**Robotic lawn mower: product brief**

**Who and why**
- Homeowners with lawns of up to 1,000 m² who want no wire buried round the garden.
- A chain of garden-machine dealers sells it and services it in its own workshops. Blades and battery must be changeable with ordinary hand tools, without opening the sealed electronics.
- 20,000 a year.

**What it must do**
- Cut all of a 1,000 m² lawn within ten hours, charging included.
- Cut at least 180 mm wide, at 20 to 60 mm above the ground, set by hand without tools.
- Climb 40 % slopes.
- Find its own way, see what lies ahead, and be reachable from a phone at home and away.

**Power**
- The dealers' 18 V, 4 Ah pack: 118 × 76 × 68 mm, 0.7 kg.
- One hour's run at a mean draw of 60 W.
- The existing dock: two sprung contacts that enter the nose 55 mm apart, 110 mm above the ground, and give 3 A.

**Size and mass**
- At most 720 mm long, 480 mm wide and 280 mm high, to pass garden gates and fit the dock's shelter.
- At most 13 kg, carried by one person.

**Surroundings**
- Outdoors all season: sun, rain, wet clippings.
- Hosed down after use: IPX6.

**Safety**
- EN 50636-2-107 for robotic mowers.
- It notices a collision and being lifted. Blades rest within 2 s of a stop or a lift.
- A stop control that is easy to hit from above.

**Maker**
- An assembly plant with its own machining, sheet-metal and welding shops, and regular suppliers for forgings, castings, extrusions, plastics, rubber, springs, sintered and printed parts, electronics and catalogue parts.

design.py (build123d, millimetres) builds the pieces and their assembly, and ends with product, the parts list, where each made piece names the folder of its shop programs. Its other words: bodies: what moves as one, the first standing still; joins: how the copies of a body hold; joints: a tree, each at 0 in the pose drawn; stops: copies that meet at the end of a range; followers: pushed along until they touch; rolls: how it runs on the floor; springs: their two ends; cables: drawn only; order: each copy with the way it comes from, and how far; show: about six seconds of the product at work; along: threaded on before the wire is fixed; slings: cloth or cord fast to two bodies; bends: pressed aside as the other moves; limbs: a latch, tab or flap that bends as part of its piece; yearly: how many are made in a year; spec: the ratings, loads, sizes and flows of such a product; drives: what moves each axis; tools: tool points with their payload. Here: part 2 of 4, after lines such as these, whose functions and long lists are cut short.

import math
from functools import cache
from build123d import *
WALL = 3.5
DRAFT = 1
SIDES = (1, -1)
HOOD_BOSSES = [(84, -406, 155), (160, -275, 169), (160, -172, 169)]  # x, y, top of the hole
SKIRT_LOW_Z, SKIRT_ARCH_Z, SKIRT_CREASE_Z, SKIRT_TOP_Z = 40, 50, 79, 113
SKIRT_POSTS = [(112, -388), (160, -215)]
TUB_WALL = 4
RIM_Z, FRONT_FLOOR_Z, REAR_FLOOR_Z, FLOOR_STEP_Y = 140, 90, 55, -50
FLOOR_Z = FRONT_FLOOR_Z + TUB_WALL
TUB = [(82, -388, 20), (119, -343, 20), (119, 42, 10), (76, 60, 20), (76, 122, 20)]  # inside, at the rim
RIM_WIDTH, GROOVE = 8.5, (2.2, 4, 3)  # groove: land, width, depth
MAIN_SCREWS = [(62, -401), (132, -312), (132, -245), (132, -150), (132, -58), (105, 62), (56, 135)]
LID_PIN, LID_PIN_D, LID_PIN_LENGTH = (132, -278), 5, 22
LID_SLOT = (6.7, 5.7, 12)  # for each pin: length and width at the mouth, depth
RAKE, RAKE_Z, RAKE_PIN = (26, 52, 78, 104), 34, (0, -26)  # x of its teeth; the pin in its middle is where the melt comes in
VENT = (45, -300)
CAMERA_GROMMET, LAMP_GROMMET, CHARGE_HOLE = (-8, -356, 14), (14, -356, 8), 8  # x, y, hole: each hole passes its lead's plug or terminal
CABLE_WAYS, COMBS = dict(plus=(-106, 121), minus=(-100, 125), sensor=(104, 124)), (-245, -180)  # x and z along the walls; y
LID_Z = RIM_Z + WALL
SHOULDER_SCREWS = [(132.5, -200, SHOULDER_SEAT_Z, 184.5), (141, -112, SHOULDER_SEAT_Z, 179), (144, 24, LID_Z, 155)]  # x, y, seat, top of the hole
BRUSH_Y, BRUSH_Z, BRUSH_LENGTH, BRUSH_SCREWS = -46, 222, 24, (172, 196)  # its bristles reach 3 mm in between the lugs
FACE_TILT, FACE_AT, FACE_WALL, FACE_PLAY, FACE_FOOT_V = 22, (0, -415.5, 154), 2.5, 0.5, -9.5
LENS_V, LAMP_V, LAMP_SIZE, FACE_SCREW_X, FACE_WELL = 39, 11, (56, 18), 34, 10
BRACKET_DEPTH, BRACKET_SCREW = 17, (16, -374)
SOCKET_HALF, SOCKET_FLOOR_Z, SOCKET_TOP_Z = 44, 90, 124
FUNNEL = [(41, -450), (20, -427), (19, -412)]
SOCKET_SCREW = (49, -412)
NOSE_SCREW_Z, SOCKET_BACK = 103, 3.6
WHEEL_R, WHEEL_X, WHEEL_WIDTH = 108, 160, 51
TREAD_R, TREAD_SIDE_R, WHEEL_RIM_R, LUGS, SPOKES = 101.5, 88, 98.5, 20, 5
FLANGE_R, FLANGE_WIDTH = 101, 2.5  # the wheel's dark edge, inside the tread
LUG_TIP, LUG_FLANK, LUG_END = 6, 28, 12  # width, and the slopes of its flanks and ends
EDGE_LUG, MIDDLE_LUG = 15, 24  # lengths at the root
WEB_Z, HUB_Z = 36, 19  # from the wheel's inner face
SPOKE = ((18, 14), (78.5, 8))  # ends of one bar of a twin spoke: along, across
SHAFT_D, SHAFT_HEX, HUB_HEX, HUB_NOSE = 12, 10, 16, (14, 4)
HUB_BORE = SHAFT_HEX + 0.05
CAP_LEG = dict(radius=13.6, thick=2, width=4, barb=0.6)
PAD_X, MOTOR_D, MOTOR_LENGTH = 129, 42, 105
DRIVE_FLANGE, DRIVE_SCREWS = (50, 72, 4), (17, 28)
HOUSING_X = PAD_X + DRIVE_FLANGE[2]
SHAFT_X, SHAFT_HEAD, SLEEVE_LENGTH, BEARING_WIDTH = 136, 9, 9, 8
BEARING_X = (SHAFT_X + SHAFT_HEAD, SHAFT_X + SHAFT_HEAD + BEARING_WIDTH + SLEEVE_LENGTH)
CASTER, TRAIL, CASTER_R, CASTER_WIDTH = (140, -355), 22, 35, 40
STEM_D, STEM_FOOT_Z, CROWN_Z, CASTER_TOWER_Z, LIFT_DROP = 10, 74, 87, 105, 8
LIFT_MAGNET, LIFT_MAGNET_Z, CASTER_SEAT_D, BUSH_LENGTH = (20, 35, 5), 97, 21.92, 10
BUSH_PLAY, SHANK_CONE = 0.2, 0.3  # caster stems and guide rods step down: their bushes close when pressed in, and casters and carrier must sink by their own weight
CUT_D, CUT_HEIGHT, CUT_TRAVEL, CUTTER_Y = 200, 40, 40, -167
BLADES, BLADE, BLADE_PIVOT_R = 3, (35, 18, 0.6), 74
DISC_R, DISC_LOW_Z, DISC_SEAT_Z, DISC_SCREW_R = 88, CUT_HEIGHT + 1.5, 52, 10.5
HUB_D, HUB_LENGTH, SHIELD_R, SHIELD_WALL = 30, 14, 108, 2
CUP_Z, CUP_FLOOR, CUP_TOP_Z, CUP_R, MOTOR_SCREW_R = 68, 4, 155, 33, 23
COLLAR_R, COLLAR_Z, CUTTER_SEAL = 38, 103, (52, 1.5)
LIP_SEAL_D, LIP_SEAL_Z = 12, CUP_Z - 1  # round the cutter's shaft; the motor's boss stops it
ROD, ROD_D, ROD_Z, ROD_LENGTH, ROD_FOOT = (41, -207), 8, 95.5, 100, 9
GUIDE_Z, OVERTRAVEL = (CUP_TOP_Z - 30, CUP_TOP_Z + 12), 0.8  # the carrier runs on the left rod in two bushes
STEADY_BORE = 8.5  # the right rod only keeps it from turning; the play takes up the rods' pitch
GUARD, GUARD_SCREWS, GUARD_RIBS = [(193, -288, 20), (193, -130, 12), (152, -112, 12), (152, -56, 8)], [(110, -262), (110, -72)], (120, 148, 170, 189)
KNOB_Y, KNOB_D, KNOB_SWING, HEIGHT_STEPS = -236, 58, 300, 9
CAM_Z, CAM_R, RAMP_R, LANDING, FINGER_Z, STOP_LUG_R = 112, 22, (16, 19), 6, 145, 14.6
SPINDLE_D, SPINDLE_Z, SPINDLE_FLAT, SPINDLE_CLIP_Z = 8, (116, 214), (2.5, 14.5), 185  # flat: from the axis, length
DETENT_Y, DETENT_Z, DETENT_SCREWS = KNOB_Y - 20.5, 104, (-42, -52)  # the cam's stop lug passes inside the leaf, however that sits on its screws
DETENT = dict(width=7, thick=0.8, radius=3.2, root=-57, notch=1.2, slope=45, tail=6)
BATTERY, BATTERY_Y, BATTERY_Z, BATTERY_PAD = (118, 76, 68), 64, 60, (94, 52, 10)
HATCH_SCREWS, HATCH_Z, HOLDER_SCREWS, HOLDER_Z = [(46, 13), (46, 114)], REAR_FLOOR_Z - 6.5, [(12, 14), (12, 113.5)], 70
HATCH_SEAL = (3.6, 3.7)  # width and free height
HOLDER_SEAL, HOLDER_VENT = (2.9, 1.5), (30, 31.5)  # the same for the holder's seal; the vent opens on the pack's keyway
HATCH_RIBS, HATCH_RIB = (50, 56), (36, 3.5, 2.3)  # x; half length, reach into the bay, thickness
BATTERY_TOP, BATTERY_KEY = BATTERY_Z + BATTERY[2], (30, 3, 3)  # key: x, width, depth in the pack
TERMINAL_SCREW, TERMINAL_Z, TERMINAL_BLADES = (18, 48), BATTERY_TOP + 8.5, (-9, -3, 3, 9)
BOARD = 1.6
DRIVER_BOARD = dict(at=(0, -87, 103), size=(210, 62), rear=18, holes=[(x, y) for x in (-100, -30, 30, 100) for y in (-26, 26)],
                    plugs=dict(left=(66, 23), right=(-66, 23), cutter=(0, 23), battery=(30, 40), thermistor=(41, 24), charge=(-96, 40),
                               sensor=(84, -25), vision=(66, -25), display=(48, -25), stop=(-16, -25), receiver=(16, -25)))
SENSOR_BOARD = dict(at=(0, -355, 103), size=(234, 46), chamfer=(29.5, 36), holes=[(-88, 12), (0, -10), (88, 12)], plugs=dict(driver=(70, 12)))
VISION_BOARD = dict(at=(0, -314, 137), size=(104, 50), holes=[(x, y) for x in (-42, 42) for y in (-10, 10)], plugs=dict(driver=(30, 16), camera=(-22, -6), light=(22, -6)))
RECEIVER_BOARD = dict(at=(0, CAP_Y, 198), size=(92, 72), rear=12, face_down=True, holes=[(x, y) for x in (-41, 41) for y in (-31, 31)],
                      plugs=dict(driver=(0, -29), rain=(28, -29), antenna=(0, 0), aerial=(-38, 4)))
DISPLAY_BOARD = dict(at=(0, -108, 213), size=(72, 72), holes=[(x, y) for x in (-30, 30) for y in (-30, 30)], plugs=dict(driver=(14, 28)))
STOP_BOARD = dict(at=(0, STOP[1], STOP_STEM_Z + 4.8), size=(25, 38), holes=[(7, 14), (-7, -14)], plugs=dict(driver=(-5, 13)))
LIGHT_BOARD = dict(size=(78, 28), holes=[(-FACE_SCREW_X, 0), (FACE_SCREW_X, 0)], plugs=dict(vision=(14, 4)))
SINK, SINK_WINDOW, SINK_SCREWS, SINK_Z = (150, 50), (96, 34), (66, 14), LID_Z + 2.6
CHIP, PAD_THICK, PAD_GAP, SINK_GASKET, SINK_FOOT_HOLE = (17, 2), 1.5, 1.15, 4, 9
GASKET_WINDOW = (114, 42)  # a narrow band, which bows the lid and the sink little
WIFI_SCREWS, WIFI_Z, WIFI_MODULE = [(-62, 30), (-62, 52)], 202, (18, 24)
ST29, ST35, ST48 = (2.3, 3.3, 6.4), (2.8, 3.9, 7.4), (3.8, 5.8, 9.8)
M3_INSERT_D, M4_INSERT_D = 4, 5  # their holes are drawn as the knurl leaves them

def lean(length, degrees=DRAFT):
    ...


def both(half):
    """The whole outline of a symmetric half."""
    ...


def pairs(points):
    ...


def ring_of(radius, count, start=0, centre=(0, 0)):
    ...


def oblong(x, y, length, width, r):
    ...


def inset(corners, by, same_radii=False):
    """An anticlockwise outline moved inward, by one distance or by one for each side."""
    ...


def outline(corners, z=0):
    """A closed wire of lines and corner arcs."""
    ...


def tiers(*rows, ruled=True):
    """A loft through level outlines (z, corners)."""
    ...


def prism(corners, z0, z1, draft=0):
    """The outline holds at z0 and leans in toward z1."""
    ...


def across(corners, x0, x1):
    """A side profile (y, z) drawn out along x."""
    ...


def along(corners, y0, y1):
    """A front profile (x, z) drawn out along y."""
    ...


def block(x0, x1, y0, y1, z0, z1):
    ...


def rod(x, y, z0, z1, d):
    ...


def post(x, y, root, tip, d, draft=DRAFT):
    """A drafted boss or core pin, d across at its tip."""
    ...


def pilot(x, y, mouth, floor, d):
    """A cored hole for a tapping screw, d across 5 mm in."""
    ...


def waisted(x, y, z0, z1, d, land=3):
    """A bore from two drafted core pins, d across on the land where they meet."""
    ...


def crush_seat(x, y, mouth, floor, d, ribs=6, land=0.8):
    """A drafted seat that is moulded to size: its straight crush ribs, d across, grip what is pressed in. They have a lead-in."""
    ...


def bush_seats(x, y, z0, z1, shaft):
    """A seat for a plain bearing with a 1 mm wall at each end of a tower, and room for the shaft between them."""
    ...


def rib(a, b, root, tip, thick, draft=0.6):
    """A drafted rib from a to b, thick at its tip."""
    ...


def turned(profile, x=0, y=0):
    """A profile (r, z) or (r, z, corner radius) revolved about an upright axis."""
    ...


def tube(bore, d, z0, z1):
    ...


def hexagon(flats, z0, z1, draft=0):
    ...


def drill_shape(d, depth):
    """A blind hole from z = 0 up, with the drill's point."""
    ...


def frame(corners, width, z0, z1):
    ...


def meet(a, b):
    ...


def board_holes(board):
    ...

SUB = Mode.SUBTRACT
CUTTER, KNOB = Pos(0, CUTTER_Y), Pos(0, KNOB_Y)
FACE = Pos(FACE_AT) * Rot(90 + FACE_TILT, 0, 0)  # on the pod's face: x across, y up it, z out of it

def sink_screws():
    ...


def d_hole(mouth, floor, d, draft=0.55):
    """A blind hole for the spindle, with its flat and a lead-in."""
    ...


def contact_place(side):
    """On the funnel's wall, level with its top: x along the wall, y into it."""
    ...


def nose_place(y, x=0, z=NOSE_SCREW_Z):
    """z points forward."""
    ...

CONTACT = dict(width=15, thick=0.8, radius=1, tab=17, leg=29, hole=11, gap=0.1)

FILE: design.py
# ---------------------------------------------------------------- wheels
def make_wheel():
    """z = 0 is its inner face."""
    face, rim = WHEEL_WIDTH - 3, WHEEL_RIM_R
    section = [(0, WEB_Z - 4), (79.6, WEB_Z - 4), (83, face - 4), (rim - 4.7, face - 4), (rim - 4, 0), (FLANGE_R, 0), (FLANGE_R, FLANGE_WIDTH),
               (rim, FLANGE_WIDTH), (rim - 0.6, face), (80, face), (76.6, WEB_Z), (17.8, WEB_Z), (17.5, face + 1), (14, face + 1), (14, face - 6), (13.8, WEB_Z), (0, WEB_Z)]
    bars, turns = [[(r, s * w) for r, w in SPOKE] for s in SIDES], range(180, 540, 360 // SPOKES)
    hollows = [[tuple(Vector(a) + (Vector(b) - Vector(a)) * t) for t in (0, 1.01)] for a, b in bars]
    with BuildPart() as wheel:
        add(turned(section))
        add(hexagon(HUB_HEX + 5.5, WEB_Z - 3, HUB_Z + 1, 0.6))  # round the metal hub
        for turn in turns:
            place = Rot(0, 0, turn)
            add([place * rib(*bar, WEB_Z - 1, face - 0.5, 5.6, 8) for bar in bars] + [place * rib((-16, 0), (-21, 0), WEB_Z - 1, face - 0.5, 2.4, 2)])
            add(place * rib((10, 0), (79, 0), WEB_Z - 3, HUB_Z + 2, 2))
        add([Rot(0, 0, turn) * rib(*hollow, WEB_Z - 4, face - 3.2, 1.6, 6) for turn in turns for hollow in hollows], mode=SUB)
        add(turned([(0, 0), (section[2][0], 0), section[2], section[1], section[0]]).cut(rod(0, 0, 0, face, 2 * section[1][0])), mode=SUB)
        add([hexagon(HUB_HEX + 0.1, WEB_Z - HUB_NOSE[1], HUB_Z, -1.5), rod(0, 0, HUB_Z, WEB_Z, HUB_NOSE[0] + 0.4)], mode=SUB)
        add(rib((-13, 0), (-19, 0), face + 2, face - 1, 6), mode=SUB)  # a notch to prise the cap off
        leg = CAP_LEG  # slots for the cap's legs
        slots = tube(2 * (leg["radius"] - leg["thick"] - leg["barb"] - 0.2), 2 * leg["radius"] + 0.2, WEB_Z - 4, WEB_Z)
        add(meet(slots, block(-leg["width"] / 2 - 0.3, leg["width"] / 2 + 0.3, -20, 20, 0, face)), mode=SUB)
    return wheel.part


def hub_casting():
    """z counts as on the wheel."""
    (nose, rise), middle = HUB_NOSE, (HUB_Z + WEB_Z) / 2
    with BuildPart() as hub:
        add([hexagon(HUB_HEX, WEB_Z - rise, HUB_Z, -1.5), post(0, 0, WEB_Z - rise, WEB_Z, nose, 2)])
        add([post(0, 0, z, middle, SHAFT_HEX - 0.7, 2) for z in (HUB_Z, WEB_Z)], mode=SUB)
    return hub.part


def make_wheel_hub():
    """Carries the nut's clamp to the sleeve and the torque into the wheel, whose web lies between its shoulder and the washer"""
    with BuildPart() as hub:
        add(hub_casting())
        add(hexagon(HUB_BORE, HUB_Z, WEB_Z), mode=SUB)
    return hub.part


def lug(z0, z1, slopes):
    """A tread block from z0 to z1 at its root; each end leans in by its slope."""
    root, sunk = TREAD_R - 1, WHEEL_R - TREAD_R + 1
    low, high = (lean(sunk, slope) for slope in slopes)
    row = turned([(root, z0), (WHEEL_R, z0 + low, 1), (WHEEL_R, z1 - high, 1), (root, z1)])
    flanks = [(WHEEL_R + rise, s * (LUG_TIP / 2 - rise * math.tan(math.radians(LUG_FLANK))), 0) for rise, s in ((-sunk - 1, -1), (1, -1), (1, 1), (-sunk - 1, 1))]
    return meet(row, prism(flanks, z0 - 1, z1 + 1))


def make_tread():
    """The two outer rows of lugs stand in step and run out to its edges; the middle row stands between them."""
    face, rim, inner, outer = WHEEL_WIDTH - 3, WHEEL_RIM_R, FLANGE_WIDTH, WHEEL_WIDTH
    section = [(rim, inner), (TREAD_R, inner), (TREAD_R, outer), (TREAD_SIDE_R + 0.3, outer), (TREAD_SIDE_R, face), (rim - 0.6, face)]
    middle = lug((inner + outer - MIDDLE_LUG) / 2, (inner + outer + MIDDLE_LUG) / 2, (LUG_END, LUG_END))
    edges = [lug(inner, inner + EDGE_LUG, (0, LUG_END)), lug(outer - EDGE_LUG, outer, (LUG_END, 0))]
    with BuildPart() as tread:
        add(turned(section))
        with PolarLocations(0, LUGS):
            add(middle)
        with PolarLocations(0, LUGS, 180 / LUGS):
            add(edges)
    return tread.part


CAP_CATCH_Z = WEB_Z - 4 - (WHEEL_WIDTH - 2)


def make_wheel_cap():
    """z = 0 is its shoulder. Two legs catch behind the wheel's web; their barbs slope at 65 degrees to the axis, and let go when the cap is prised."""
    r, thick, width, barb = CAP_LEG.values()
    catch = CAP_CATCH_Z
    leg = [(r - thick - 0.2, 0), (r - thick, catch - 4), (r - 0.5, catch - 4), (r + barb + 0.1, catch - 1.3), (r + barb + 0.1, catch - lean(barb + 0.1, 25)), (r, catch), (r, 0)]
    with BuildPart() as cap:
        add(turned([(0, 0), (r - thick - 0.2, 0), (r - thick - 0.17, -3), (r, -3), (r, 0), (17.5, 0), (17.48, 1), (16, 2.5), (0, 2.5)]))
        add(meet(turned(leg), rib((0, -20), (0, 20), 0, catch - 4.5, width - 0.3)))
    return cap.part


def make_caster_wheel():
    """With moulded seats for two 608 bearings, which the fork keeps against their shoulders."""
    w = CASTER_WIDTH / 2
    half = [(9.6, w), (13.7, w), (14, 1.5), (26.2, 1.5), (26.8, w), (29.2, w)]
    with BuildPart() as wheel:
        add(turned([(r, -z) for r, z in half] + [(29.5, 0)] + half[::-1] + [(9.3, 0)]))
        add([Rot(0, 0, 60 * k) * rib((13, 0), (27.5, 0), 0, s * (w - 3), 1.6) for k in range(6) for s in SIDES])
        add([crush_seat(0, 0, s * w, s * (w - 7), CASTER_SEAT_D, 12) for s in SIDES], mode=SUB)
    return wheel.part


def make_caster_tyre():
    w = CASTER_WIDTH / 2
    with BuildPart() as tyre:
        with BuildSketch(Plane.XZ):
            with BuildLine():
                Polyline((31, w), (29.2, w), (29.5, 0), (29.2, -w), (31, -w))
                ThreePointArc((31, -w), (CASTER_R, 0), (31, w))
            make_face()
        revolve(axis=Axis.Z)
    return tyre.part


FORK_HALF, FORK_BORE, FORK_TOP_Z = CASTER_WIDTH / 2 + 5.9, STEM_D - 0.15, CASTER_TOWER_Z - 1


def make_caster_fork():
    """About its swivel axis, with z = 0 on the ground."""
    leg = [(-14, CROWN_Z), (-13.9, CROWN_Z - 5), (TRAIL - 6, CASTER_R - 10, 9), (TRAIL + 11, CASTER_R - 10, 9), (TRAIL + 13, CROWN_Z)]
    front = [(-FORK_HALF + 0.55, 20), (-FORK_HALF + 3.9, 20), (-FORK_HALF + 4.4, CROWN_Z - 4, 2), (FORK_HALF - 4.4, CROWN_Z - 4, 2), (FORK_HALF - 3.9, 20), (FORK_HALF - 0.55, 20), (FORK_HALF, CROWN_Z), (-FORK_HALF, CROWN_Z)]
    with BuildPart() as fork:
        add(meet(across(leg, -40, 40), along(front, -30, 60)))
        add([post(0, 0, CROWN_Z, FORK_TOP_Z, LIFT_MAGNET[0] - 0.5, 0.6), post(0, 0, CROWN_Z - 1, STEM_FOOT_Z, 17.4)])
        add([rib((0, 0), end, CROWN_Z, LIFT_MAGNET_Z, 2.4) for end in ring_of(14, 4, 45)])  # they carry the lift magnet
        add(rib((-FORK_HALF + 3, 0), (FORK_HALF - 3, 0), CROWN_Z - 2, STEM_FOOT_Z + 2, 2.4))
        add([crush_seat(0, 0, end, (STEM_FOOT_Z + FORK_TOP_Z) / 2, FORK_BORE) for end in (STEM_FOOT_Z, FORK_TOP_Z)], mode=SUB)  # they grip the stem's knurl
        with Locations(Pos(0, TRAIL, CASTER_R) * Rot(0, 90, 0)):
            Cylinder(4.1, 70, mode=SUB)
    return fork.part


# ---------------------------------------------------------------- chassis
def drive_place(side):
    """On the rear axle: z points outward and counts from the centre line."""
    return Pos(0, 0, WHEEL_R) * Rot(0, 90 * side, 0)


def drive_holes():
    return [(i * DRIVE_SCREWS[0], j * DRIVE_SCREWS[1]) for i in SIDES for j in SIDES]


def tub_body(wall=0.0):
    sides = prism(inset(both(TUB), wall - TUB_WALL), RIM_Z, REAR_FLOOR_Z + wall, DRAFT)
    step = [(-450, 20, 0), (FLOOR_STEP_Y + 8, 20, 0), (FLOOR_STEP_Y, FRONT_FLOOR_Z, 3), (-450, FRONT_FLOOR_Z, 0)]
    return sides.cut(across(inset(step, -wall), -200, 200))


def battery_opening(play=0.75):
    return oblong(0, BATTERY_Y, BATTERY[0] + 2 * play, BATTERY[1] + 2 * play, 6 + play)


def standing(points, floor, tip, screw):
    """Bosses on a floor, and their pilot holes."""
    return [post(x, y, floor - 1, tip, screw[2]) for x, y in points], [pilot(x, y, tip, floor, screw[0]) for x, y in points]


def stop_lug(middle, inner, root, tip, true_at):
    """Cam and tub each have one; between them they fill what the knob's swing leaves of the circle."""
    half = math.tan(math.radians((360 - KNOB_SWING) / 4))
    plan = inset([(r, s * r * half, 0) for r, s in ((inner, -1), (STOP_LUG_R, -1), (STOP_LUG_R, 1), (inner, 1))], lean(tip - true_at, 0.6))
    return Rot(0, 0, middle) * prism(plan, tip, root, -0.6)


NOSE_BOSS_Y = FUNNEL[2][1] + SOCKET_BACK - lean(SOCKET_TOP_Z - NOSE_SCREW_Z, 0.6) + 0.05


def charge_inlet(side):
    """On the inside of the front wall, in line with a ring terminal's barrel; z points forward."""
    x, _, z = contact_screw_at(side) + Vector(RING_BARREL)
    return nose_place(TUB[0][1] + lean(RIM_Z - z), x, z)


def make_chassis_tub():
    rim, rear_floor = both(TUB), REAR_FLOOR_Z + TUB_WALL
    land, groove, depth = GROOVE
    with BuildPart() as tub:
        add(tub_body())
        add(tiers((RIM_Z - 5.3, inset(rim, 0.5 - TUB_WALL)), (RIM_Z - 4.9, inset(rim, 0.1 - RIM_WIDTH)), (RIM_Z, inset(rim, -RIM_WIDTH))))
        # screw lugs and caster towers, outside the gasket
        wall_line = outline(inset(rim, -1))
        lugs = [(x, y, RIM_Z - 17, ST48[2]) for x, y in MAIN_SCREWS] + [(*LID_PIN, RIM_Z - LID_SLOT[2], LID_PIN_D + 5.4), (*SOCKET_SCREW, SOCKET_TOP_Z, ST35[2])]
        for x, y, tip, d in pairs(lugs):
            foot = wall_line.distance_to_with_closest_points((x, y, 0))[1]
            add([post(x, y, RIM_Z, tip, d), rib((x, y), (foot.X, foot.Y), RIM_Z - 4 * (y > SOCKET_SCREW[1]), tip + 1, 2.4)])
        # the boss behind the charging socket takes the knock of docking
        reach = TUB[0][1] - 1 - NOSE_BOSS_Y
        add(nose_place(NOSE_BOSS_Y) * post(0, 0, -reach, 0, ST35[2]))
        for s in SIDES:
            x, y = s * CASTER[0], CASTER[1]
            add(post(x, y, RIM_Z, CASTER_TOWER_Z, 18, 0.6))
            # a box, cored from below, ties it to the wall
            reach = wall_line.distance_to_with_closest_points((x, y, 0))[1] - Vector(x, y)
            at = [tuple(Vector(x, y) + reach.normalized() * d) for d in (0, 9.8, reach.length - 3.6, reach.length + 4)]
            add(rib(at[0], at[3], RIM_Z, CASTER_TOWER_Z, 17.6))
            add(rib(at[1], at[2], CASTER_TOWER_Z, RIM_Z - TUB_WALL, 11), mode=SUB)
            # pad for the drive
            place = drive_place(s)
            add([place * post(0, 0, PAD_X - 11, PAD_X, MOTOR_D + 8), *[place * post(u, v, PAD_X - 11, PAD_X, 10) for u, v in drive_holes()]])
        add(tub_body(TUB_WALL), mode=SUB)
        add(frame(inset(rim, -land - groove), groove, RIM_Z - depth, RIM_Z + 1), mode=SUB)
        add([pilot(x, y, RIM_Z, RIM_Z - 14.5, ST48[0]) for x, y in pairs(MAIN_SCREWS)], mode=SUB)
        add([seat for x, y in pairs([CASTER]) for seat in bush_seats(x, y, CASTER_TOWER_Z, RIM_Z, STEM_D)], mode=SUB)
        # Cover and tub shrink differently: crosswise slots for its pins set the cover lengthwise and square, and the guide rods centre it.
        with BuildSketch(Plane.XY.offset(RIM_Z)):
            with Locations(pairs([LID_PIN])):
                SlotOverall(*LID_SLOT[:2])
        extrude(amount=-LID_SLOT[2], taper=0.6, mode=SUB)
        add([pilot(x, y, SOCKET_TOP_Z, RIM_Z - 3, ST35[0]) for x, y in pairs([SOCKET_SCREW])], mode=SUB)
        add([nose_place(NOSE_BOSS_Y) * pilot(0, 0, 0, -15, ST35[0]), *[charge_inlet(s) * rod(0, 0, -2, TUB_WALL + 1, CHARGE_HOLE) for s in SIDES]], mode=SUB)
        # a rake under the axle keeps hands and feet from reaching the blades from behind
        tooth = [(FLOOR_STEP_Y + 8, REAR_FLOOR_Z + 1), (FLOOR_STEP_Y + 24, RAKE_Z, 6), (-8, RAKE_Z, 6), (-2, REAR_FLOOR_Z + 1)]
        add([meet(across(tooth, x - 4, x + 4), rib((x, FLOOR_STEP_Y), (x, 0), REAR_FLOOR_Z + 1, RAKE_Z - 1, 2.2, 0.8)) for x in (s * x for x in RAKE for s in SIDES)])
        add(post(*RAKE_PIN, REAR_FLOOR_Z + 1, RAKE_Z, 6.2))
        for s in SIDES:
            bores = [rod(0, 0, PAD_X - 14, PAD_X, MOTOR_D + 0.4), rod(0, 0, PAD_X - 1.6, PAD_X, MOTOR_D + 5.2), *[rod(u, v, PAD_X - 8, PAD_X, M4_INSERT_D) for u, v in drive_holes()]]
            add([drive_place(s) * b for b in bores], mode=SUB)
        # floor ribs
        ribs = [((-118.5, y), (118.5, y)) for y in (-280, -124)] + [((x, -328), (x, -124)) for x in (-80, 80)] + [((s * 37, CUTTER_Y), (s * 118.5, CUTTER_Y)) for s in SIDES]
        add([rib(a, b, FLOOR_Z - 1, FLOOR_Z + 7, 1.9) for a, b in ribs[:4]] + [rib((a[0] * 1.25, a[1]), b, FLOOR_Z - 1, FLOOR_Z + 7, 1.9) for a, b in ribs[4:]])
        add([rib((x, FLOOR_STEP_Y + 6), (x, 8), rear_floor - 1, 80, 2) for x in (-95, -70, 70, 95)])
        # combs that hold the leads along the walls
        add([rib((s * 90, y), (s * 119.5, y), FLOOR_Z - 1, 128, 1.8) for s in SIDES for y in COMBS])
        add([rib((x, COMBS[0] - 3), (x, COMBS[1] + 3), 129, z - 1.6, 3.1) for x, z in CABLE_WAYS.values()], mode=SUB)
        # cutter opening, guide rods, the cam's bearing and its stop
        add(post(0, CUTTER_Y, FLOOR_Z - 1, COLLAR_Z, 2 * COLLAR_R, 0.5))
        add(post(0, CUTTER_Y, COLLAR_Z, FRONT_FLOOR_Z, 2 * CUP_R + 3), mode=SUB)
        add([post(x, y, FLOOR_Z - 1, GUIDE_Z[0] - CUT_TRAVEL / 2, 14) for x, y in pairs([ROD])])
        add([rod(x, y, ROD_Z, CAM_Z, ROD_D - 0.08) for x, y in pairs([ROD])], mode=SUB)
        for bosses, pilots in (standing([(0, KNOB_Y)], FLOOR_Z, CAM_Z, (12.3, 0, 18)),
                               standing([(x, DETENT_Y) for x in DETENT_SCREWS], FLOOR_Z, DETENT_Z, ST29),
                               standing(board_holes(DRIVER_BOARD) + board_holes(SENSOR_BOARD), FLOOR_Z, DRIVER_BOARD["at"][2], ST29),
                               standing(pairs(HOLDER_SCREWS), rear_floor, HOLDER_Z, ST35)):
            add(bosses)
            add(pilots, mode=SUB)
        add(KNOB * stop_lug(90, 8, FLOOR_Z - 1, CAM_Z - 1, CAM_Z - 1))
        add([post(x, y, FLOOR_Z - 1, FRONT_FLOOR_Z + 13.5, ST35[2]) for x, y in pairs(GUARD_SCREWS)])
        add([pilot(x, y, FRONT_FLOOR_Z, FRONT_FLOOR_Z + 11, ST35[0]) for x, y in pairs(GUARD_SCREWS)], mode=SUB)
        # battery bay
        add(prism(inset(battery_opening(), -WALL), rear_floor - 1, HOLDER_Z - 1, DRAFT))
        add(prism(battery_opening(), REAR_FLOOR_Z, HOLDER_Z, -0.6), mode=SUB)
        key, front = BATTERY_KEY, BATTERY_Y - BATTERY[1] / 2  # stops a pack at the mouth if it is the wrong way round
        add(rib((key[0], front - 2), (key[0], front + key[2] - 0.5), REAR_FLOOR_Z, HOLDER_Z - 1, key[1] - 0.3))
        add([post(x, y, rear_floor - 1, REAR_FLOOR_Z + 14, ST35[2]) for x, y in pairs(HATCH_SCREWS)])
        add([pilot(x, y, REAR_FLOOR_Z, REAR_FLOOR_Z + 11.5, ST35[0]) for x, y in pairs(HATCH_SCREWS)], mode=SUB)
        add(rod(*VENT, FRONT_FLOOR_Z, FLOOR_Z, 6), mode=SUB)
    return tub.part


def make_blade_guard():
    """Closes the gap between tub and skirt; its ribs keep hands and feet from the blades."""
    under = FRONT_FLOOR_Z - TUB_WALL
    front, waist, rear = GUARD[0][1], GUARD[1][1], GUARD[3][1]
    with BuildPart() as guard:
        add(prism(both(GUARD), FRONT_FLOOR_Z, under, 2))
        add([rod(0, CUTTER_Y, under, FRONT_FLOOR_Z, 2 * SHIELD_R + 6), block(-60, 60, CUTTER_Y, 0, under, FRONT_FLOOR_Z)], mode=SUB)
        for x in (s * x for x in GUARD_RIBS for s in SIDES):
            end = rear - 6 if abs(x) < GUARD[3][0] else waist - 12
            ramp = across([(front + 16, FRONT_FLOOR_Z), (front + 56, SKIRT_ARCH_Z - 4, 20), (end - 8, SKIRT_ARCH_Z - 4, 8), (end, FRONT_FLOOR_Z)], x - 5, x + 5)
            add(meet(ramp, rib((x, front), (x, 0), under + 1, SKIRT_LOW_Z, 2.2, 0.8)))
        add([rib((s * GUARD_RIBS[0], y), (s * GUARD_RIBS[-1], y), under + 1, under - 18, 2.4) for s in SIDES for y in (-238, -190, -150)])
        # a screwdriver reaches the hood's, the skirt's and the shoulders' screws through these
        add([rod(x, y, under, FRONT_FLOOR_Z, 8) for x, y, *_ in pairs(HOOD_BOSSES[1:] + SKIRT_POSTS[1:] + SHOULDER_SCREWS[:2])], mode=SUB)
        add([rod(x, y, under, FRONT_FLOOR_Z, ST35[1]) for x, y in pairs(GUARD_SCREWS)], mode=SUB)
    return guard.part


def make_main_gasket():
    land, groove, depth = GROOVE
    with BuildPart() as gasket:
        add(frame(inset(both(TUB), -land - groove + 0.1), groove - 0.2, 0, 1.4 * depth))
    return gasket.part


def make_battery_holder():
    """It shuts the pack's bay off from the dry room; neutral silicone fills the gap round the terminal block."""
    top = BATTERY_TOP
    with BuildPart() as holder:
        add(prism(battery_opening(2.9), top + 2.5, HOLDER_Z, -0.6))
        add([prism(oblong(0, y + math.copysign(2, BATTERY_Y - y), 36, 14, 4), HOLDER_Z, HOLDER_Z + WALL, DRAFT) for _, y in HOLDER_SCREWS])
        add(prism(battery_opening(0.4), top, HOLDER_Z, -0.6), mode=SUB)
        add([prism(oblong(0, TERMINAL_SCREW[1], 24.6, 14.6, 2.3), top - 1, top + 3), rod(*HOLDER_VENT, top - 1, top + 3, 6)], mode=SUB)
        add([rod(x, y, HOLDER_Z, HOLDER_Z + WALL, ST35[1]) for x, y in pairs(HOLDER_SCREWS)], mode=SUB)
        add([post(x, y, top + 2, TERMINAL_Z, ST29[2]) for x, y in pairs([TERMINAL_SCREW])])
        add([pilot(x, y, TERMINAL_Z, top + 1, ST29[0]) for x, y in pairs([TERMINAL_SCREW])], mode=SUB)  # blind
    return holder.part


def make_battery_hatch():
    top = REAR_FLOOR_Z
    front, rear = HATCH_SCREWS[0][1] - 7, HATCH_SCREWS[1][1] + 7
    with BuildPart() as hatch:
        add(prism(oblong(0, (front + rear) / 2, BATTERY[0] + 22, rear - front, 12), top - 2.5, HATCH_Z, DRAFT))
        # two ribs make the seal's groove
        add([prism(battery_opening(play), top - 3, top, 2).cut(prism(battery_opening(play - 1.6), top - 3, top, -2)) for play in (2.6, 8)])
        # ribs beside the pad keep the hatch flat on its seal between the screws
        reach, high, thick = HATCH_RIB
        add([rib((s * x, BATTERY_Y - reach), (s * x, BATTERY_Y + reach), top - 3, top + high, thick) for x in HATCH_RIBS for s in SIDES])
        add([post(x, y, top - 3, top, ST35[2]) for x, y in pairs(HATCH_SCREWS)])
        add([post(x, y, z, top - 2.5, ST35[1], 0.6) for x, y in pairs(HATCH_SCREWS) for z in (HATCH_Z, top)], mode=SUB)
    return hatch.part

def make_hatch_seal():
    with BuildPart() as seal:
        add(frame(battery_opening(6.3), HATCH_SEAL[0], 0, HATCH_SEAL[1]))
    return seal.part


def make_holder_seal():
    """Self-adhesive foam on the bay's wall, under the battery holder"""
    with BuildPart() as seal:
        add(frame(battery_opening(4), HOLDER_SEAL[0], 0, HOLDER_SEAL[1]))
    return seal.part


def make_battery_pad():
    with BuildPart() as pad:
        with BuildSketch():
            RectangleRounded(*BATTERY_PAD[:2], 5)
        extrude(amount=BATTERY_PAD[2])
    return pad.part


# ---------------------------------------------------------------- wheel drive
BEARING_FLOAT = 0.5  # the outer bearing slides in its seat, so the nut's clamp goes through the sleeves and never through the balls
SEAT_Z = (BEARING_X[0] + BEARING_WIDTH - HOUSING_X, BEARING_X[1] - HOUSING_X - BEARING_FLOAT)  # the bearings' shoulders
HOUSING_LENGTH = SEAT_Z[1] + BEARING_FLOAT + BEARING_WIDTH + 7.5
# bores (d, depth) from the flange: O-ring, the gearmotor's pilot, 6001 bearing (N7); from the far end: 16 x 30 x 7 shaft seal, 6001 bearing (H7)
INNER_BORES = [(33.2, 1.6), (28.5, SEAT_Z[0] - BEARING_WIDTH), (27.98, SEAT_Z[0])]
OUTER_BORES = [(30, 7.5), (28.01, HOUSING_LENGTH - SEAT_Z[1])]
INNER_LEAD_IN, OUTER_LEAD_IN = 0.25, 0.5


def housing_casting():
    """z = 0 lies on the gearmotor's flange."""
    (inner, outer), end, thick, stock = SEAT_Z, HOUSING_LENGTH, DRIVE_FLANGE[2], 0.3
    with BuildPart() as housing:
        add(prism(oblong(0, 0, *DRIVE_FLANGE[:2], 8), 0, thick, 2))
        add(post(0, 0, thick - 1, end, 35, 1.5))
        add([meet(along([(s * 16, thick - 1), (s * 24, thick - 1), (s * 24, thick), (s * 16, 34)], -3, 3), rib((0, 0), (s * 25, 0), thick - 1, 35, 2, 1.5)) for s in SIDES])
        add([post(0, 0, 0, inner - stock, 26.7, 1.5), post(0, 0, 0, outer + stock, 25.6, 1.5), post(0, 0, end, outer + stock, 26.9, 2),
             post(0, 0, end, end - OUTER_BORES[0][1] + stock, 28.8, 2), *[post(u, v, thick, 0, 4.5, 3) for u, v in drive_holes()]], mode=SUB)
    return housing.part


def make_drive_housing():
    end = HOUSING_LENGTH
    with BuildPart() as housing:
        add(housing_casting())
        add([rod(0, 0, 0, depth, d) for d, depth in INNER_BORES] + [rod(0, 0, end, end - depth, d) for d, depth in OUTER_BORES], mode=SUB)
        (seal, step), (seat, _) = OUTER_BORES
        add([post(0, 0, end - z, end - z - OUTER_LEAD_IN, d, 45) for d, z in ((seal, 0), (seat, step))], mode=SUB)
        add(post(0, 0, INNER_BORES[1][1], INNER_BORES[1][1] + INNER_LEAD_IN, INNER_BORES[2][0], 45), mode=SUB)
    return housing.part


SHAFT_SEAT = WHEEL_X + HUB_Z - SHAFT_X
SHAFT_SHOULDER = WHEEL_X + WEB_Z - SHAFT_X - 0.5
SHAFT_LENGTH = SHAFT_SHOULDER + 12
SHAFT_SLOT = (5.1, 6)
SHAFT_PROFILE = [(0, 0), (7.5, 0), (8, 0.5), (8, SHAFT_HEAD), (SHAFT_D / 2, SHAFT_HEAD), (SHAFT_D / 2, SHAFT_SHOULDER - 0.6), (SHAFT_D / 2 - 0.6, SHAFT_SHOULDER),
                 (3.1, SHAFT_SHOULDER), (3.1, SHAFT_SHOULDER + 2), (4, SHAFT_SHOULDER + 2), (4, SHAFT_LENGTH - 1), (3, SHAFT_LENGTH), (0, SHAFT_LENGTH)]


def make_wheel_shaft():
    """The slot takes the gearmotor's tang, the hexagon drives the hub, and the M8 nut clamps hub, sleeves and bearings."""
    with BuildPart() as shaft:
        add(turned(SHAFT_PROFILE))
        add(block(-SHAFT_SLOT[0] / 2, SHAFT_SLOT[0] / 2, -9, 9, 0, SHAFT_SLOT[1]), mode=SUB)
        with BuildSketch(Plane.XY.offset(SHAFT_SEAT - 0.5)):
            Circle(SHAFT_D)
            RegularPolygon(SHAFT_HEX / 2, 6, major_radius=False, mode=SUB)
        extrude(amount=20, mode=SUB)
    return shaft.part


SLEEVE_D = 16


def make_shaft_sleeve():
    with BuildPart() as sleeve:
        with BuildSketch():
            Circle(SLEEVE_D / 2)
            Circle(SHAFT_D / 2 + 0.05, mode=SUB)
        extrude(amount=SLEEVE_LENGTH)
        chamfer([e for e in sleeve.edges().filter_by(GeomType.CIRCLE) if e.radius > 7], 0.3)
    return sleeve.part


def make_gearmotor_case():
    with BuildPart() as case:
        add([rod(0, 0, -54, 0, MOTOR_D), rod(0, 0, -MOTOR_LENGTH + 6, -54, MOTOR_D - 1), rod(0, 0, -MOTOR_LENGTH, -MOTOR_LENGTH + 6, MOTOR_D - 4)])
        add([prism(oblong(0, 0, *DRIVE_FLANGE[:2], 8), 0, DRIVE_FLANGE[2]), rod(0, 0, 0, DRIVE_FLANGE[2] + 2.5, 28.3)])
        add([rod(0, 0, -12, 8, 10.1), *[rod(u, v, 0, 5, 4.5) for u, v in drive_holes()]], mode=SUB)
    return case.part


def make_gearmotor_output():
    root = SHAFT_X - PAD_X - 0.2
    with BuildPart() as output:
        add([rod(0, 0, -11.9, root, 10), meet(rod(0, 0, root, root + SHAFT_SLOT[1] - 0.2, 10), block(-2.5, 2.5, -6, 6, 0, 20))])
    return output.part


# ---------------------------------------------------------------- caster pins
STEM_GROOVE = RIM_Z + 1 + LIFT_DROP - STEM_FOOT_Z
AXLE_GROOVE = 2 * FORK_HALF - 0.4
STEM_CLIP, AXLE_CLIP = (8, STEM_GROOVE, STEM_GROOVE + 1.05), (7, AXLE_GROOVE, AXLE_GROOVE + 0.95)  # grooves for DIN 6799 clips: d, from, to


def pin_profile(d, head, groove_at, step_at=0, shank=0):
    """A headed pin, which may step down to a thinner shank; z = 0 lies under its head."""
    length, r = groove_at + 3.5, (shank or d) / 2
    step = [(d / 2, step_at), (r, step_at + SHANK_CONE)] if shank else []
    return [(0, -0.3 * d), (head / 2 - 0.4, -0.3 * d), (head / 2, 0.4 - 0.3 * d), (head / 2, 0), (d / 2, 0), *step, (r, length - 0.6), (r - 0.6, length), (0, length)]


STEM_STEP = FORK_TOP_Z - STEM_FOOT_Z - 2
STEM_PROFILE, AXLE_PROFILE = pin_profile(STEM_D - 0.04, 15, STEM_GROOVE, STEM_STEP, STEM_D - BUSH_PLAY), pin_profile(7.94, 12, AXLE_GROOVE)


def make_caster_stem():
    with BuildPart() as stem:
        add(turned(STEM_PROFILE))
        add(tube(STEM_CLIP[0], 12, *STEM_CLIP[1:]), mode=SUB)
    return stem.part


def make_caster_axle():
    with BuildPart() as axle:
        add(turned(AXLE_PROFILE))
        add(tube(AXLE_CLIP[0], 10, *AXLE_CLIP[1:]), mode=SUB)
    return axle.part


# ---------------------------------------------------------------- cutter and height setting
def rod_profile(chamfer=0.8):
    """A foot that is pressed into the tub, and a thinner shank for the carrier to run on."""
    foot, shank = ROD_D / 2, (ROD_D - BUSH_PLAY) / 2
    return [(0, 0), (foot - chamfer, 0), (foot, chamfer), (foot, ROD_FOOT), (shank, ROD_FOOT + SHANK_CONE), (shank, ROD_LENGTH - chamfer), (shank - chamfer, ROD_LENGTH), (0, ROD_LENGTH)]


def make_guide_rod():
    with BuildPart() as guide:
        with BuildSketch(Plane.XZ):
            Polygon(*rod_profile(), align=None)
        revolve(axis=Axis.Z)
    return guide.part


def make_motor_carrier():
    """About the cutter's axis, at the drawn height."""
    x, y, finger = ROD[0], ROD[1] - CUTTER_Y, KNOB_Y - CUTTER_Y + RAMP_R[0]
    flange = [(-x - 9, y - 8.5, 8), (x + 9, y - 8.5, 8), (x + 9, y + 8, 8), (38, 39, 36), (-38, 39, 36), (-x - 9, y + 8, 8)]
    with BuildPart() as carrier:
        add(post(0, 0, CUP_TOP_Z - 1, CUP_Z, 2 * CUP_R - 1.6, 0.55))
        add(prism(flange, CUP_TOP_Z, CUP_TOP_Z - WALL, DRAFT))
        add([post(s * x, y, CUP_TOP_Z - 1, z, 14.4, 0.6) for s in SIDES for z in GUIDE_Z])
        # the finger that rides on the cam
        add(along([(-2, FINGER_Z, 1.9), (2, FINGER_Z, 1.9), (2.2, CUP_TOP_Z), (-2.2, CUP_TOP_Z)], finger - 1, -CUP_R - 5))
        add(post(0, 0, CUP_TOP_Z, CUP_Z + CUP_FLOOR, 2 * CUP_R - 7.6, 0.55), mode=SUB)
        add([*bush_seats(x, y, *GUIDE_Z, ROD_D), waisted(-x, y, *GUIDE_Z, STEADY_BORE)], mode=SUB)
        # a low nose makes room for the shaft's lip seal under the motor's boss
        add(post(0, 0, CUP_Z + 1, LIP_SEAL_Z, LIP_SEAL_D + 6))
        add([rod(0, 0, LIP_SEAL_Z, CUP_Z + CUP_FLOOR, LIP_SEAL_D), rod(0, 0, CUP_Z + CUP_FLOOR - 2.2, CUP_Z + CUP_FLOOR, 20.2)], mode=SUB)
        add([rod(u, v, CUP_Z, CUP_Z + CUP_FLOOR, 4.5) for u, v in ring_of(MOTOR_SCREW_R, 6)], mode=SUB)
        add(tube(CUTTER_SEAL[0] + 0.1, CUTTER_SEAL[0] + 4.1, CUP_Z + CUP_FLOOR - 1.15, CUP_Z + CUP_FLOOR), mode=SUB)
    return carrier.part


BELLOWS_TOP = CUP_TOP_Z - WALL - FLOOR_Z
FOLDS, FOLD_R, FOLD_Z, BELLOWS_WALL, CUFF_WALL = 4, (34.5, 43.5), (14, 41.3), 0.8, 1.5
FOLD_STEP = (FOLD_Z[1] - FOLD_Z[0]) / (2 * FOLDS - 2)
BELLOWS_FOLDS = [(COLLAR_R, 0), (COLLAR_R, 11), *[(FOLD_R[1 - k % 2], FOLD_Z[0] + k * FOLD_STEP) for k in range(2 * FOLDS - 1)], (CUP_R - 0.1, 46.2), (CUP_R - 0.1, BELLOWS_TOP)]  # inside


def make_bellows():
    """Its folds are thin, so that the carrier sinks by its own weight. A tie clamps each cuff."""
    last, fold = len(BELLOWS_FOLDS) - 1, BELLOWS_WALL * math.hypot(FOLD_R[1] - FOLD_R[0], FOLD_STEP) / FOLD_STEP
    outside = [(r + (CUFF_WALL if k in (0, last) else fold + 0.1), z) for k, (r, z) in enumerate(BELLOWS_FOLDS)]
    outside[1], outside[-2] = (COLLAR_R + CUFF_WALL, 10.8), (CUP_R - 0.1 + CUFF_WALL, 46.5)
    with BuildPart() as bellows:
        add(turned(outside + BELLOWS_FOLDS[::-1]))
    return bellows.part


def make_height_cam():
    """z = 0 is the underside of its plate. The ramp has a level landing for each height, so the carrier's weight can't turn it."""
    inner, outer = RAMP_R
    settings = [KNOB_SWING * (k / (HEIGHT_STEPS - 1) - 0.5) for k in range(HEIGHT_STEPS)]
    floor = SPINDLE_Z[0] - CAM_Z
    mouth = floor + SPINDLE_FLAT[1] - 1

    def section(turn, setting):
        top = FINGER_Z - CAM_Z - CUT_TRAVEL * setting / KNOB_SWING
        return Rot(0, 0, 90 + turn) * (Plane.XZ * outline([(inner - 2, top, 0), (outer + 2, top, 0), (outer + 2, 70, 0), (inner - 2, 70, 0)]))

    ends = [section(s * (KNOB_SWING / 2 + 15), s * KNOB_SWING / 2) for s in (-1, 1)]
    landings = [section(turn + s * LANDING / 2, turn) for turn in settings for s in (-1, 1)]
    with BuildPart() as cam:
        add(turned([(inner - 0.6, 3), (outer + 0.6, 3), (outer, 58), (inner, 58)]))
        add(Solid.make_loft([ends[0], *landings[1:-1], ends[1]], ruled=True), mode=SUB)
        gap = [ring_of(40, 1, 90 + s * (KNOB_SWING / 2 + 14))[0] for s in SIDES]
        add(prism([(0, 0, 0), (*gap[0], 0), (*gap[1], 0)], 2, 70, -0.6), mode=SUB)
        add([post(0, 0, 3.5, 0, 2 * CAM_R), post(0, 0, 3, mouth, 13.6), post(0, 0, 0, -10, 11.9, 0.6), stop_lug(-90, 9.6, 0.5, -4.5, -1)])
        # the spindle slips in as the cover goes on, one way only: with cam and knob both at their top stop
        add([d_hole(mouth, floor, SPINDLE_D + 0.1), post(0, 0, -10, 0.5, 6.6)], mode=SUB)
        nose = DETENT["radius"] + DETENT["thick"]
        for turn in settings:
            with Locations(Rot(0, 0, turn) * Pos(0, -CAM_R + 2.2, DETENT["notch"] - nose) * Rot(90, 0, 0)):
                Cylinder(nose + 0.02, 9.4, mode=SUB)
    return cam.part


SPINDLE_LENGTH = SPINDLE_Z[1] - SPINDLE_Z[0]


def make_height_spindle():
    """Two flats in one plane clock the knob to the cam. Knurled at the knob."""
    groove, (flat, length) = SPINDLE_CLIP_Z - SPINDLE_Z[0], SPINDLE_FLAT
    with BuildPart() as spindle:
        Cylinder(SPINDLE_D / 2, SPINDLE_LENGTH, align=(Align.CENTER, Align.CENTER, Align.MIN))
        chamfer(spindle.edges().filter_by(GeomType.CIRCLE), 0.5)
        add(tube(6, 10, groove, groove + 0.8), mode=SUB)  # for a DIN 6799 clip, size 6
        with Locations((0, flat, 0), (0, flat, SPINDLE_LENGTH - length)):
            Box(SPINDLE_D, SPINDLE_D, length, align=(Align.CENTER, Align.MIN, Align.MIN), mode=SUB)
    return spindle.part


def detent_line():
    """Corners of the leaf's upper face: root, knee, apex, end. x = 0 is its nose, z = 0 its seat."""
    d, a = DETENT, math.radians(DETENT["slope"])
    apex = CAM_Z + d["notch"] - DETENT_Z + (d["radius"] + d["thick"]) * (1 / math.cos(a) - 1)
    return [(d["root"], d["thick"]), (-(apex - d["thick"]) / math.tan(a), d["thick"]), (0, apex), (d["tail"], apex - d["tail"] * math.tan(a))]


def make_detent_spring():
    d, a = DETENT, math.radians(DETENT["slope"])
    t, r = d["thick"], d["radius"]
    root, knee, apex, end = detent_line()
    under = [(root[0], 0), (knee[0] + t * math.tan(a / 2), 0, r + t), (0, apex[1] - t / math.cos(a), r), (end[0] - t * math.sin(a), end[1] - t * math.cos(a))]
    with BuildPart() as leaf:
        add(along(under + [end, (*apex, r + t), (*knee, r), root], -d["width"] / 2, d["width"] / 2))
        add([rod(x, 0, -1, 2, 3.2) for x in DETENT_SCREWS], mode=SUB)
    return leaf.part


def make_blade_shield():
    """z = 0 lies against the carrier."""
    w, r = SHIELD_WALL, SHIELD_R
    top = [(HUB_D / 2 + 1, 0), (50, 0, 40), (r - 2, -7, 8), (r, -22)]
    under = [(r - w, -22), (r - 3.8, -8.8, 6), (49.9, -w, 38), (HUB_D / 2 + 1, -w)]
    with BuildPart() as shield:
        add(turned(top + under))
        add([rod(x, y, -4, 1, 4.5) for x, y in ring_of(MOTOR_SCREW_R, 3, 60)] + [rod(x, y, -4, 1, 9) for x, y in ring_of(MOTOR_SCREW_R, 3)], mode=SUB)
    return shield.part


HUB_PILOT, HUB_SET_Z = (12, 2), 8
SHAFT_END_Z = DISC_SEAT_Z - HUB_PILOT[1]


def make_disc_hub():
    """z = 0 is the disc's seat."""
    with BuildPart() as hub:
        add([rod(0, 0, 0, HUB_LENGTH, HUB_D), rod(0, 0, -HUB_PILOT[1], 0, HUB_PILOT[0])])
        chamfer(hub.edges().filter_by(GeomType.CIRCLE).group_by(Axis.Z)[0], 0.4)
        add([rod(0, 0, -3, 15, 8), *[rod(x, y, 0, HUB_LENGTH, 4) for x, y in ring_of(DISC_SCREW_R, 3, 30)]], mode=SUB)
        add(Pos(0, 0, HUB_SET_Z) * Rot(-90, 0, 0) * rod(0, 0, 0, HUB_D, 4), mode=SUB)
    return hub.part


def make_cutting_disc():
    """z = 0 is its underside at the blades."""
    seat, pilot = DISC_SEAT_Z - DISC_LOW_Z, HUB_PILOT[0] / 2 + 0.1
    section = [(pilot, seat - WALL), (26, seat - WALL, 6), (44, 0, 9), (DISC_R, 0, 2), (DISC_R + 0.3, 7), (DISC_R - 2.2, 7), (DISC_R - 2.6, WALL, 0.8), (44.6, WALL, 6), (26.6, seat, 9), (pilot, seat)]
    with BuildPart() as disc:
        add(turned(section))
        add([Rot(0, 0, 60 * k + 30) * rib((40, 0), (DISC_R - 1.5, 0), WALL - 0.5, 6.5, 1.8) for k in range(6)])
        for x, y in ring_of(BLADE_PIVOT_R, BLADES):
            add(post(x, y, 1, 10, 10.6))
            add(rod(x, y, 0, 7.5, M4_INSERT_D), mode=SUB)
        add([rod(x, y, 0, seat, 4.5) for x, y in ring_of(DISC_SCREW_R, 3, 30)], mode=SUB)
    return disc.part


BLADE_TIP = round(math.sqrt((CUT_D / 2) ** 2 - (BLADE[1] / 2) ** 2) - BLADE_PIVOT_R, 1)
BLADE_BEVEL, BLADE_HOLE = 20, 6.3


def make_blade():
    length, width, thick = BLADE
    back = thick / math.tan(math.radians(BLADE_BEVEL))
    with BuildPart() as blade:
        add(across([(-width / 2, 0), (width / 2, 0), (width / 2 - back, thick), (back - width / 2, thick)], BLADE_TIP - length, BLADE_TIP))
        Hole(BLADE_HOLE / 2)
    return blade.part


BLADE_SCREW = dict(head=(10.5, 3), shoulder=(5.9, DISC_LOW_Z - CUT_HEIGHT), thread=6, relief=(3, 0.9), key=(3, 2))


def make_blade_screw():
    """z = 0 is the face that carries the blade. Its M4 thread goes in with thread locker, until the shoulder seats."""
    (head, high), (neck, rise), (key, deep) = BLADE_SCREW["head"], BLADE_SCREW["shoulder"], BLADE_SCREW["key"]
    end = rise + BLADE_SCREW["thread"]
    with BuildPart() as screw:
        add(turned([(0, -high), (head / 2 - 1, -high), (head / 2, 1 - high), (head / 2, 0), (neck / 2, 0), (neck / 2, rise), (2, rise), (2, end), (0, end)]))
        add(tube(BLADE_SCREW["relief"][0], 5, rise, rise + BLADE_SCREW["relief"][1]), mode=SUB)
        with BuildSketch(Plane.XY.offset(-high)):
            RegularPolygon(key / 2, 6, major_radius=False)
        extrude(amount=deep, mode=SUB)
    return screw.part


def make_cutter_stator():
    with BuildPart() as stator:
        add([rod(0, 0, 0, 46, 56), rod(0, 0, 46, 52, 30), rod(0, 0, -2, 0, 20)])
        add([rod(0, 0, -2, 40, 8.1), *[rod(x, y, 0, 5, 4) for x, y in ring_of(MOTOR_SCREW_R, 6)]], mode=SUB)
    return stator.part


def make_cutter_rotor():
    """With a flat for the hub's set screw, and tapped for the screw that keeps the hub on."""
    end = SHAFT_END_Z - CUP_Z - CUP_FLOOR
    with BuildPart() as rotor:
        add(rod(0, 0, end, 39.9, 7.99))
        add([block(-5, 5, 3, 5, end, end + HUB_LENGTH + 1), rod(0, 0, end, end + 10, 4)], mode=SUB)
    return rotor.part


# ---------------------------------------------------------------- boards and their mounts
def board_outline(board):
    (length, width), (dx, dy) = board["size"], board.get("chamfer", (0, 0))
    if dx:
        return both([(length / 2 - dx, -width / 2, 2), (length / 2, dy - width / 2, 18), (length / 2, width / 2, 2)])
    rear = board.get("rear", 0)
    return oblong(0, rear / 2, length, width + rear, 3)


def bare_board(board):
    with BuildPart() as plate:
        add(prism(board_outline(board), 0, BOARD))
        with Locations(*board["holes"]):
            Hole(1.6)
    return plate.part


def make_driver_board():
    return bare_board(DRIVER_BOARD)


def make_sensor_board():
    return bare_board(SENSOR_BOARD)


def make_vision_board():
    return bare_board(VISION_BOARD)


def make_receiver_board():
    return bare_board(RECEIVER_BOARD)


def make_display_board():
    return bare_board(DISPLAY_BOARD)


def make_stop_board():
    return bare_board(STOP_BOARD)


def make_light_board():
    return bare_board(LIGHT_BOARD)


SINK_BOSS_Z = VISION_BOARD["at"][2] + BOARD - SINK_Z
SINK_TAP = (7.5, 9)  # depth of thread and of the drill


@cache
def sink_casting():
    with BuildPart() as sink:
        add(prism(oblong(0, 0, *SINK, 6), 0, 3.5, 3))
        add([rib((9 * k, 3 - SINK[1] / 2), (9 * k, SINK[1] / 2 - 3), 3, 26, 1.6, 2) for k in range(-6, 7)])
        add(prism(oblong(0, 0, 20, 20, 2), 0, SINK_BOSS_Z + CHIP[1] + PAD_GAP, 5))
        add([post(x, y, 0, SINK_BOSS_Z, 6.2, 3) for x, y in VISION_BOARD["holes"]] + [post(x + math.copysign(1, -x), y, 3, 6, 8, 3) for x, y in VISION_BOARD["holes"]])
        for x, y in sink_screws():  # feet that set the gasket's squeeze
            add(post(x, y - VISION_BOARD["at"][1], 0, LID_Z - SINK_Z, SINK_FOOT_HOLE - 1, 5))
            add(post(x, y - VISION_BOARD["at"][1], 3.5, LID_Z - SINK_Z, ST35[1], 3), mode=SUB)
    return sink.part


def make_heat_sink():
    with BuildPart() as sink:
        add(sink_casting())
        for x, y in VISION_BOARD["holes"]:
            add([Pos(x, y, SINK_BOSS_Z) * drill_shape(2.5, SINK_TAP[1]), rod(x, y, SINK_BOSS_Z, SINK_BOSS_Z + SINK_TAP[0], 3)], mode=SUB)
    return sink.part


def make_sink_gasket():
    with BuildPart() as gasket:
        with BuildSketch():
            RectangleRounded(*SINK, 6)
            RectangleRounded(*GASKET_WINDOW, 4, mode=SUB)
            with GridLocations(2 * SINK_SCREWS[0], 2 * SINK_SCREWS[1], 2, 2):
                Circle(SINK_FOOT_HOLE / 2, mode=SUB)
        extrude(amount=SINK_GASKET)
    return gasket.part


BRACKET = dict(thick=2, radius=3, foot_y=-366, wide=40, narrow=20, waist_v=22, top_v=54, camera_x=10)
BRACKET_HOLES = pairs([(FACE_SCREW_X, LAMP_V, 4.2), (BRACKET["camera_x"], LENS_V, 2.4)]) + [(0, LENS_V, 12.6)]  # x, v, d; the last passes the camera's plug


def face_point(v, depth):
    """(y, z) of a point behind the pod's face."""
    p = (FACE * Pos(0, v, -depth)).position
    return p.Y, p.Z


def bracket_knee(depth, z):
    """v at which the plane at that depth comes down to z."""
    return (z - face_point(0, depth)[1]) / math.cos(math.radians(FACE_TILT))


def make_camera_bracket():
    b, t = BRACKET, BRACKET["thick"]
    front, back = BRACKET_DEPTH, BRACKET_DEPTH + t
    side = [(b["foot_y"], LID_Z), (b["foot_y"], LID_Z + t), (*face_point(bracket_knee(back, LID_Z + t), back), b["radius"]), face_point(b["top_v"], back),
            face_point(b["top_v"], front), (*face_point(bracket_knee(front, LID_Z), front), b["radius"] + t)]
    with BuildPart() as bracket:
        add(across(side, -b["wide"], b["wide"]))
        add([FACE * prism(oblong(s * (b["narrow"] + 20), b["waist_v"] + 25, 40, 50, 3), -back - 1, 1 - front) for s in SIDES], mode=SUB)
        add([FACE * rod(x, v, -back - 1, 1 - front, d) for x, v, d in BRACKET_HOLES], mode=SUB)
        add([rod(x, y, LID_Z, LID_Z + t, ST35[1]) for x, y in pairs([BRACKET_SCREW])], mode=SUB)
    return bracket.part


def make_aerial_bracket():
    x, y = WIFI_SCREWS[0][0], (WIFI_SCREWS[0][1] + WIFI_SCREWS[1][1]) / 2
    with BuildPart() as bracket:
        add(prism(oblong(x - 2, y, 15, 36, 1), WIFI_Z, WIFI_Z - 2, DRAFT))
        add(rib((x - 8, y - 17), (x - 8, y + 17), WIFI_Z - 1, WIFI_Z - 24, 1.8, 0.5))
        add([rod(u, v, WIFI_Z - 3, WIFI_Z, ST29[1]) for u, v in WIFI_SCREWS], mode=SUB)
    return bracket.part


# ---------------------------------------------------------------- bought parts
def solid(*added, less=()):
    with BuildPart() as part:
        add(list(added))
        if less:
            add(list(less), mode=SUB)
    return part.part


@cache
def pan_screw(d, length, head, high, point):
    cross = [block(-0.3 * head, 0.3 * head, -0.08 * head, 0.08 * head, 0.45 * high, high), block(-0.08 * head, 0.08 * head, -0.3 * head, 0.3 * head, 0.45 * high, high)]
    tip = 0.1 * d if point > 0.5 * d else d / 2 - point
    return solid(turned([(0, -length), (tip, -length), (d / 2, point - length), (d / 2, 0), (head / 2, 0), (head / 2, 0.55 * high), (0.33 * head, high), (0, high)]), less=cross)


def tapping(d, length):
    return pan_screw(d, length, round(1.9 * d, 1), round(0.83 * d, 1), 0.8 * d)


def machine_screw(d, length):
    return pan_screw(d, length, {2: 4, 3: 5.6, 4: 8}[d], {2: 1.6, 3: 2.4, 4: 3.1}[d], 0.12 * d)


def o_ring(bore, cord):
    return solid(Solid.make_torus((bore + cord) / 2, cord / 2))


def e_clip(groove, outside, thick):
    return solid(tube(groove, outside, 0, thick), less=[block(0, outside, -0.42 * groove, 0.42 * groove, 0, thick)])


def bearing_rings(bore, outside, width, shoulder):
    r, R = shoulder / 2 + 0.05, outside / 2
    outer = [(r, 0.3), (R - 2, 0.3), (R - 2, 0), (R, 0), (R, width), (R - 2, width), (R - 2, width - 0.3), (r, width - 0.3)]
    return solid(tube(bore, shoulder, 0, width)), solid(turned(outer))


def grommet(hole, panel, leads):
    """It comes on its leads (x, d), on which it seals, and snaps in once their plug is through the hole."""
    r = hole / 2
    section = [(0, -1.5), (r - 0.2, -1.5), (r + 1.1, 0), (r + 0.45, 0), (r + 0.45, panel), (r + 1.8, panel), (r + 1.8, panel + 2), (0, panel + 2)]
    return solid(turned(section), less=[rod(x, 0, -2, panel + 2, d) for x, d in leads])


def battery_blades(top, depth):
    return [block(x - 0.4, x + 0.4, TERMINAL_SCREW[1] - 4, TERMINAL_SCREW[1] + 4, BATTERY_TOP - depth, top) for x in TERMINAL_BLADES]


def make_battery():
    """With a keyway down one side, and a sunk grip in its end: two finger pockets that hollow the bar between them."""
    (x, width, depth), front = BATTERY_KEY, BATTERY_Y - BATTERY[1] / 2
    keyway = block(x - width / 2 - 0.8, x + width / 2 + 0.8, front, front + depth, BATTERY_Z, BATTERY_TOP)
    pockets = [across([(BATTERY_Y + s * y, BATTERY_Z + z) for y, z in ((6, 0), (26, 0), (22, 16), (2, 16), (2, 5), (6, 3))], -22, 22) for s in SIDES]
    return solid(prism(battery_opening(0), BATTERY_Z, BATTERY_TOP), less=[*battery_blades(BATTERY_TOP, 11), keyway, *pockets])


def make_battery_terminal():
    """The pack plugs onto its blades as it goes in through the hatch."""
    x, y = TERMINAL_SCREW
    body = [prism(oblong(0, y, 2 * x + 9, 14, 2), TERMINAL_Z, TERMINAL_Z + 3), prism(oblong(0, y, 24, 14, 2), BATTERY_TOP + 0.5, TERMINAL_Z)]
    return solid(*body, *battery_blades(BATTERY_TOP + 1, 10), less=[rod(s * x, y, TERMINAL_Z, TERMINAL_Z + 3, ST29[1]) for s in SIDES])


RING_THICK, RING_BARREL = 0.8, (0, 5, 2)


def make_ring_terminal():
    barrel = Pos(RING_BARREL) * Rot(-90, 0, 0) * tube(2.4, 3.9, 0, 6)
    return solid(rod(0, 0, 0, RING_THICK, 6), block(-1.2, 1.2, 0, RING_BARREL[1] + 1, 0, RING_THICK), barrel, less=[rod(0, 0, 0, 1, 3.2)])


def contact_screw_at(side):
    return (contact_place(side) * Pos(0, CONTACT["hole"], CONTACT["thick"])).position


BRUSH_X, BRISTLE_Y = (BRUSH_SCREWS[0] - 8, BRUSH_SCREWS[1] + 7), BRUSH_Y - 7.5


def bristle_root():
    return block(BRUSH_X[0] + 2, BRUSH_X[1] - 2, BRISTLE_Y - 0.5, BRISTLE_Y + 0.5, BRUSH_Z - 5, BRUSH_Z - 2)


def make_wheel_brush():
    """The brush's holder."""
    x0, x1 = BRUSH_X
    return solid(prism(oblong((x0 + x1) / 2, BRUSH_Y - 3, x1 - x0, 15, 2), BRUSH_Z - 5, BRUSH_Z), less=[bristle_root(), *[rod(x, BRUSH_Y, BRUSH_Z - 6, BRUSH_Z, ST29[1]) for x in BRUSH_SCREWS]])


def make_brush_bristles():
    """Potted in the holder."""
    return solid(bristle_root(), *[rod(BRUSH_X[0] + 3 + 1.5 * k, BRISTLE_Y, BRUSH_Z - BRUSH_LENGTH, BRUSH_Z - 4, 0.8) for k in range(23)])


def make_camera_module():
    front = BRACKET_DEPTH - 7.2
    glass = Solid.make_sphere(9).moved(Location((0, 0, BRACKET_DEPTH - 9.8)))
    return solid(prism(oblong(0, 0, 26, 24, 3), 0, front), tube(12, 16, front, BRACKET_DEPTH - 2), meet(glass, rod(0, 0, front, 20, 12.4)), less=[rod(s * BRACKET["camera_x"], 0, 0, 5, 2) for s in SIDES])


# ---------------------------------------------------------------- assembly
DOWN = Rot(180, 0, 0)  # a screw that is driven from below
DRIVES = [drive_place(s) for s in SIDES]
SWIVELS = [Pos(s * CASTER[0], CASTER[1]) for s in SIDES]
CASTER_AXLES = [swivel * Pos(0, TRAIL, CASTER_R) * Rot(0, 90 * s, 0) for s, swivel in zip(SIDES, SWIVELS)]
PIVOTS = [CUTTER * Rot(0, 0, 360 * k / BLADES) * Pos(BLADE_PIVOT_R, 0) for k in range(BLADES)]
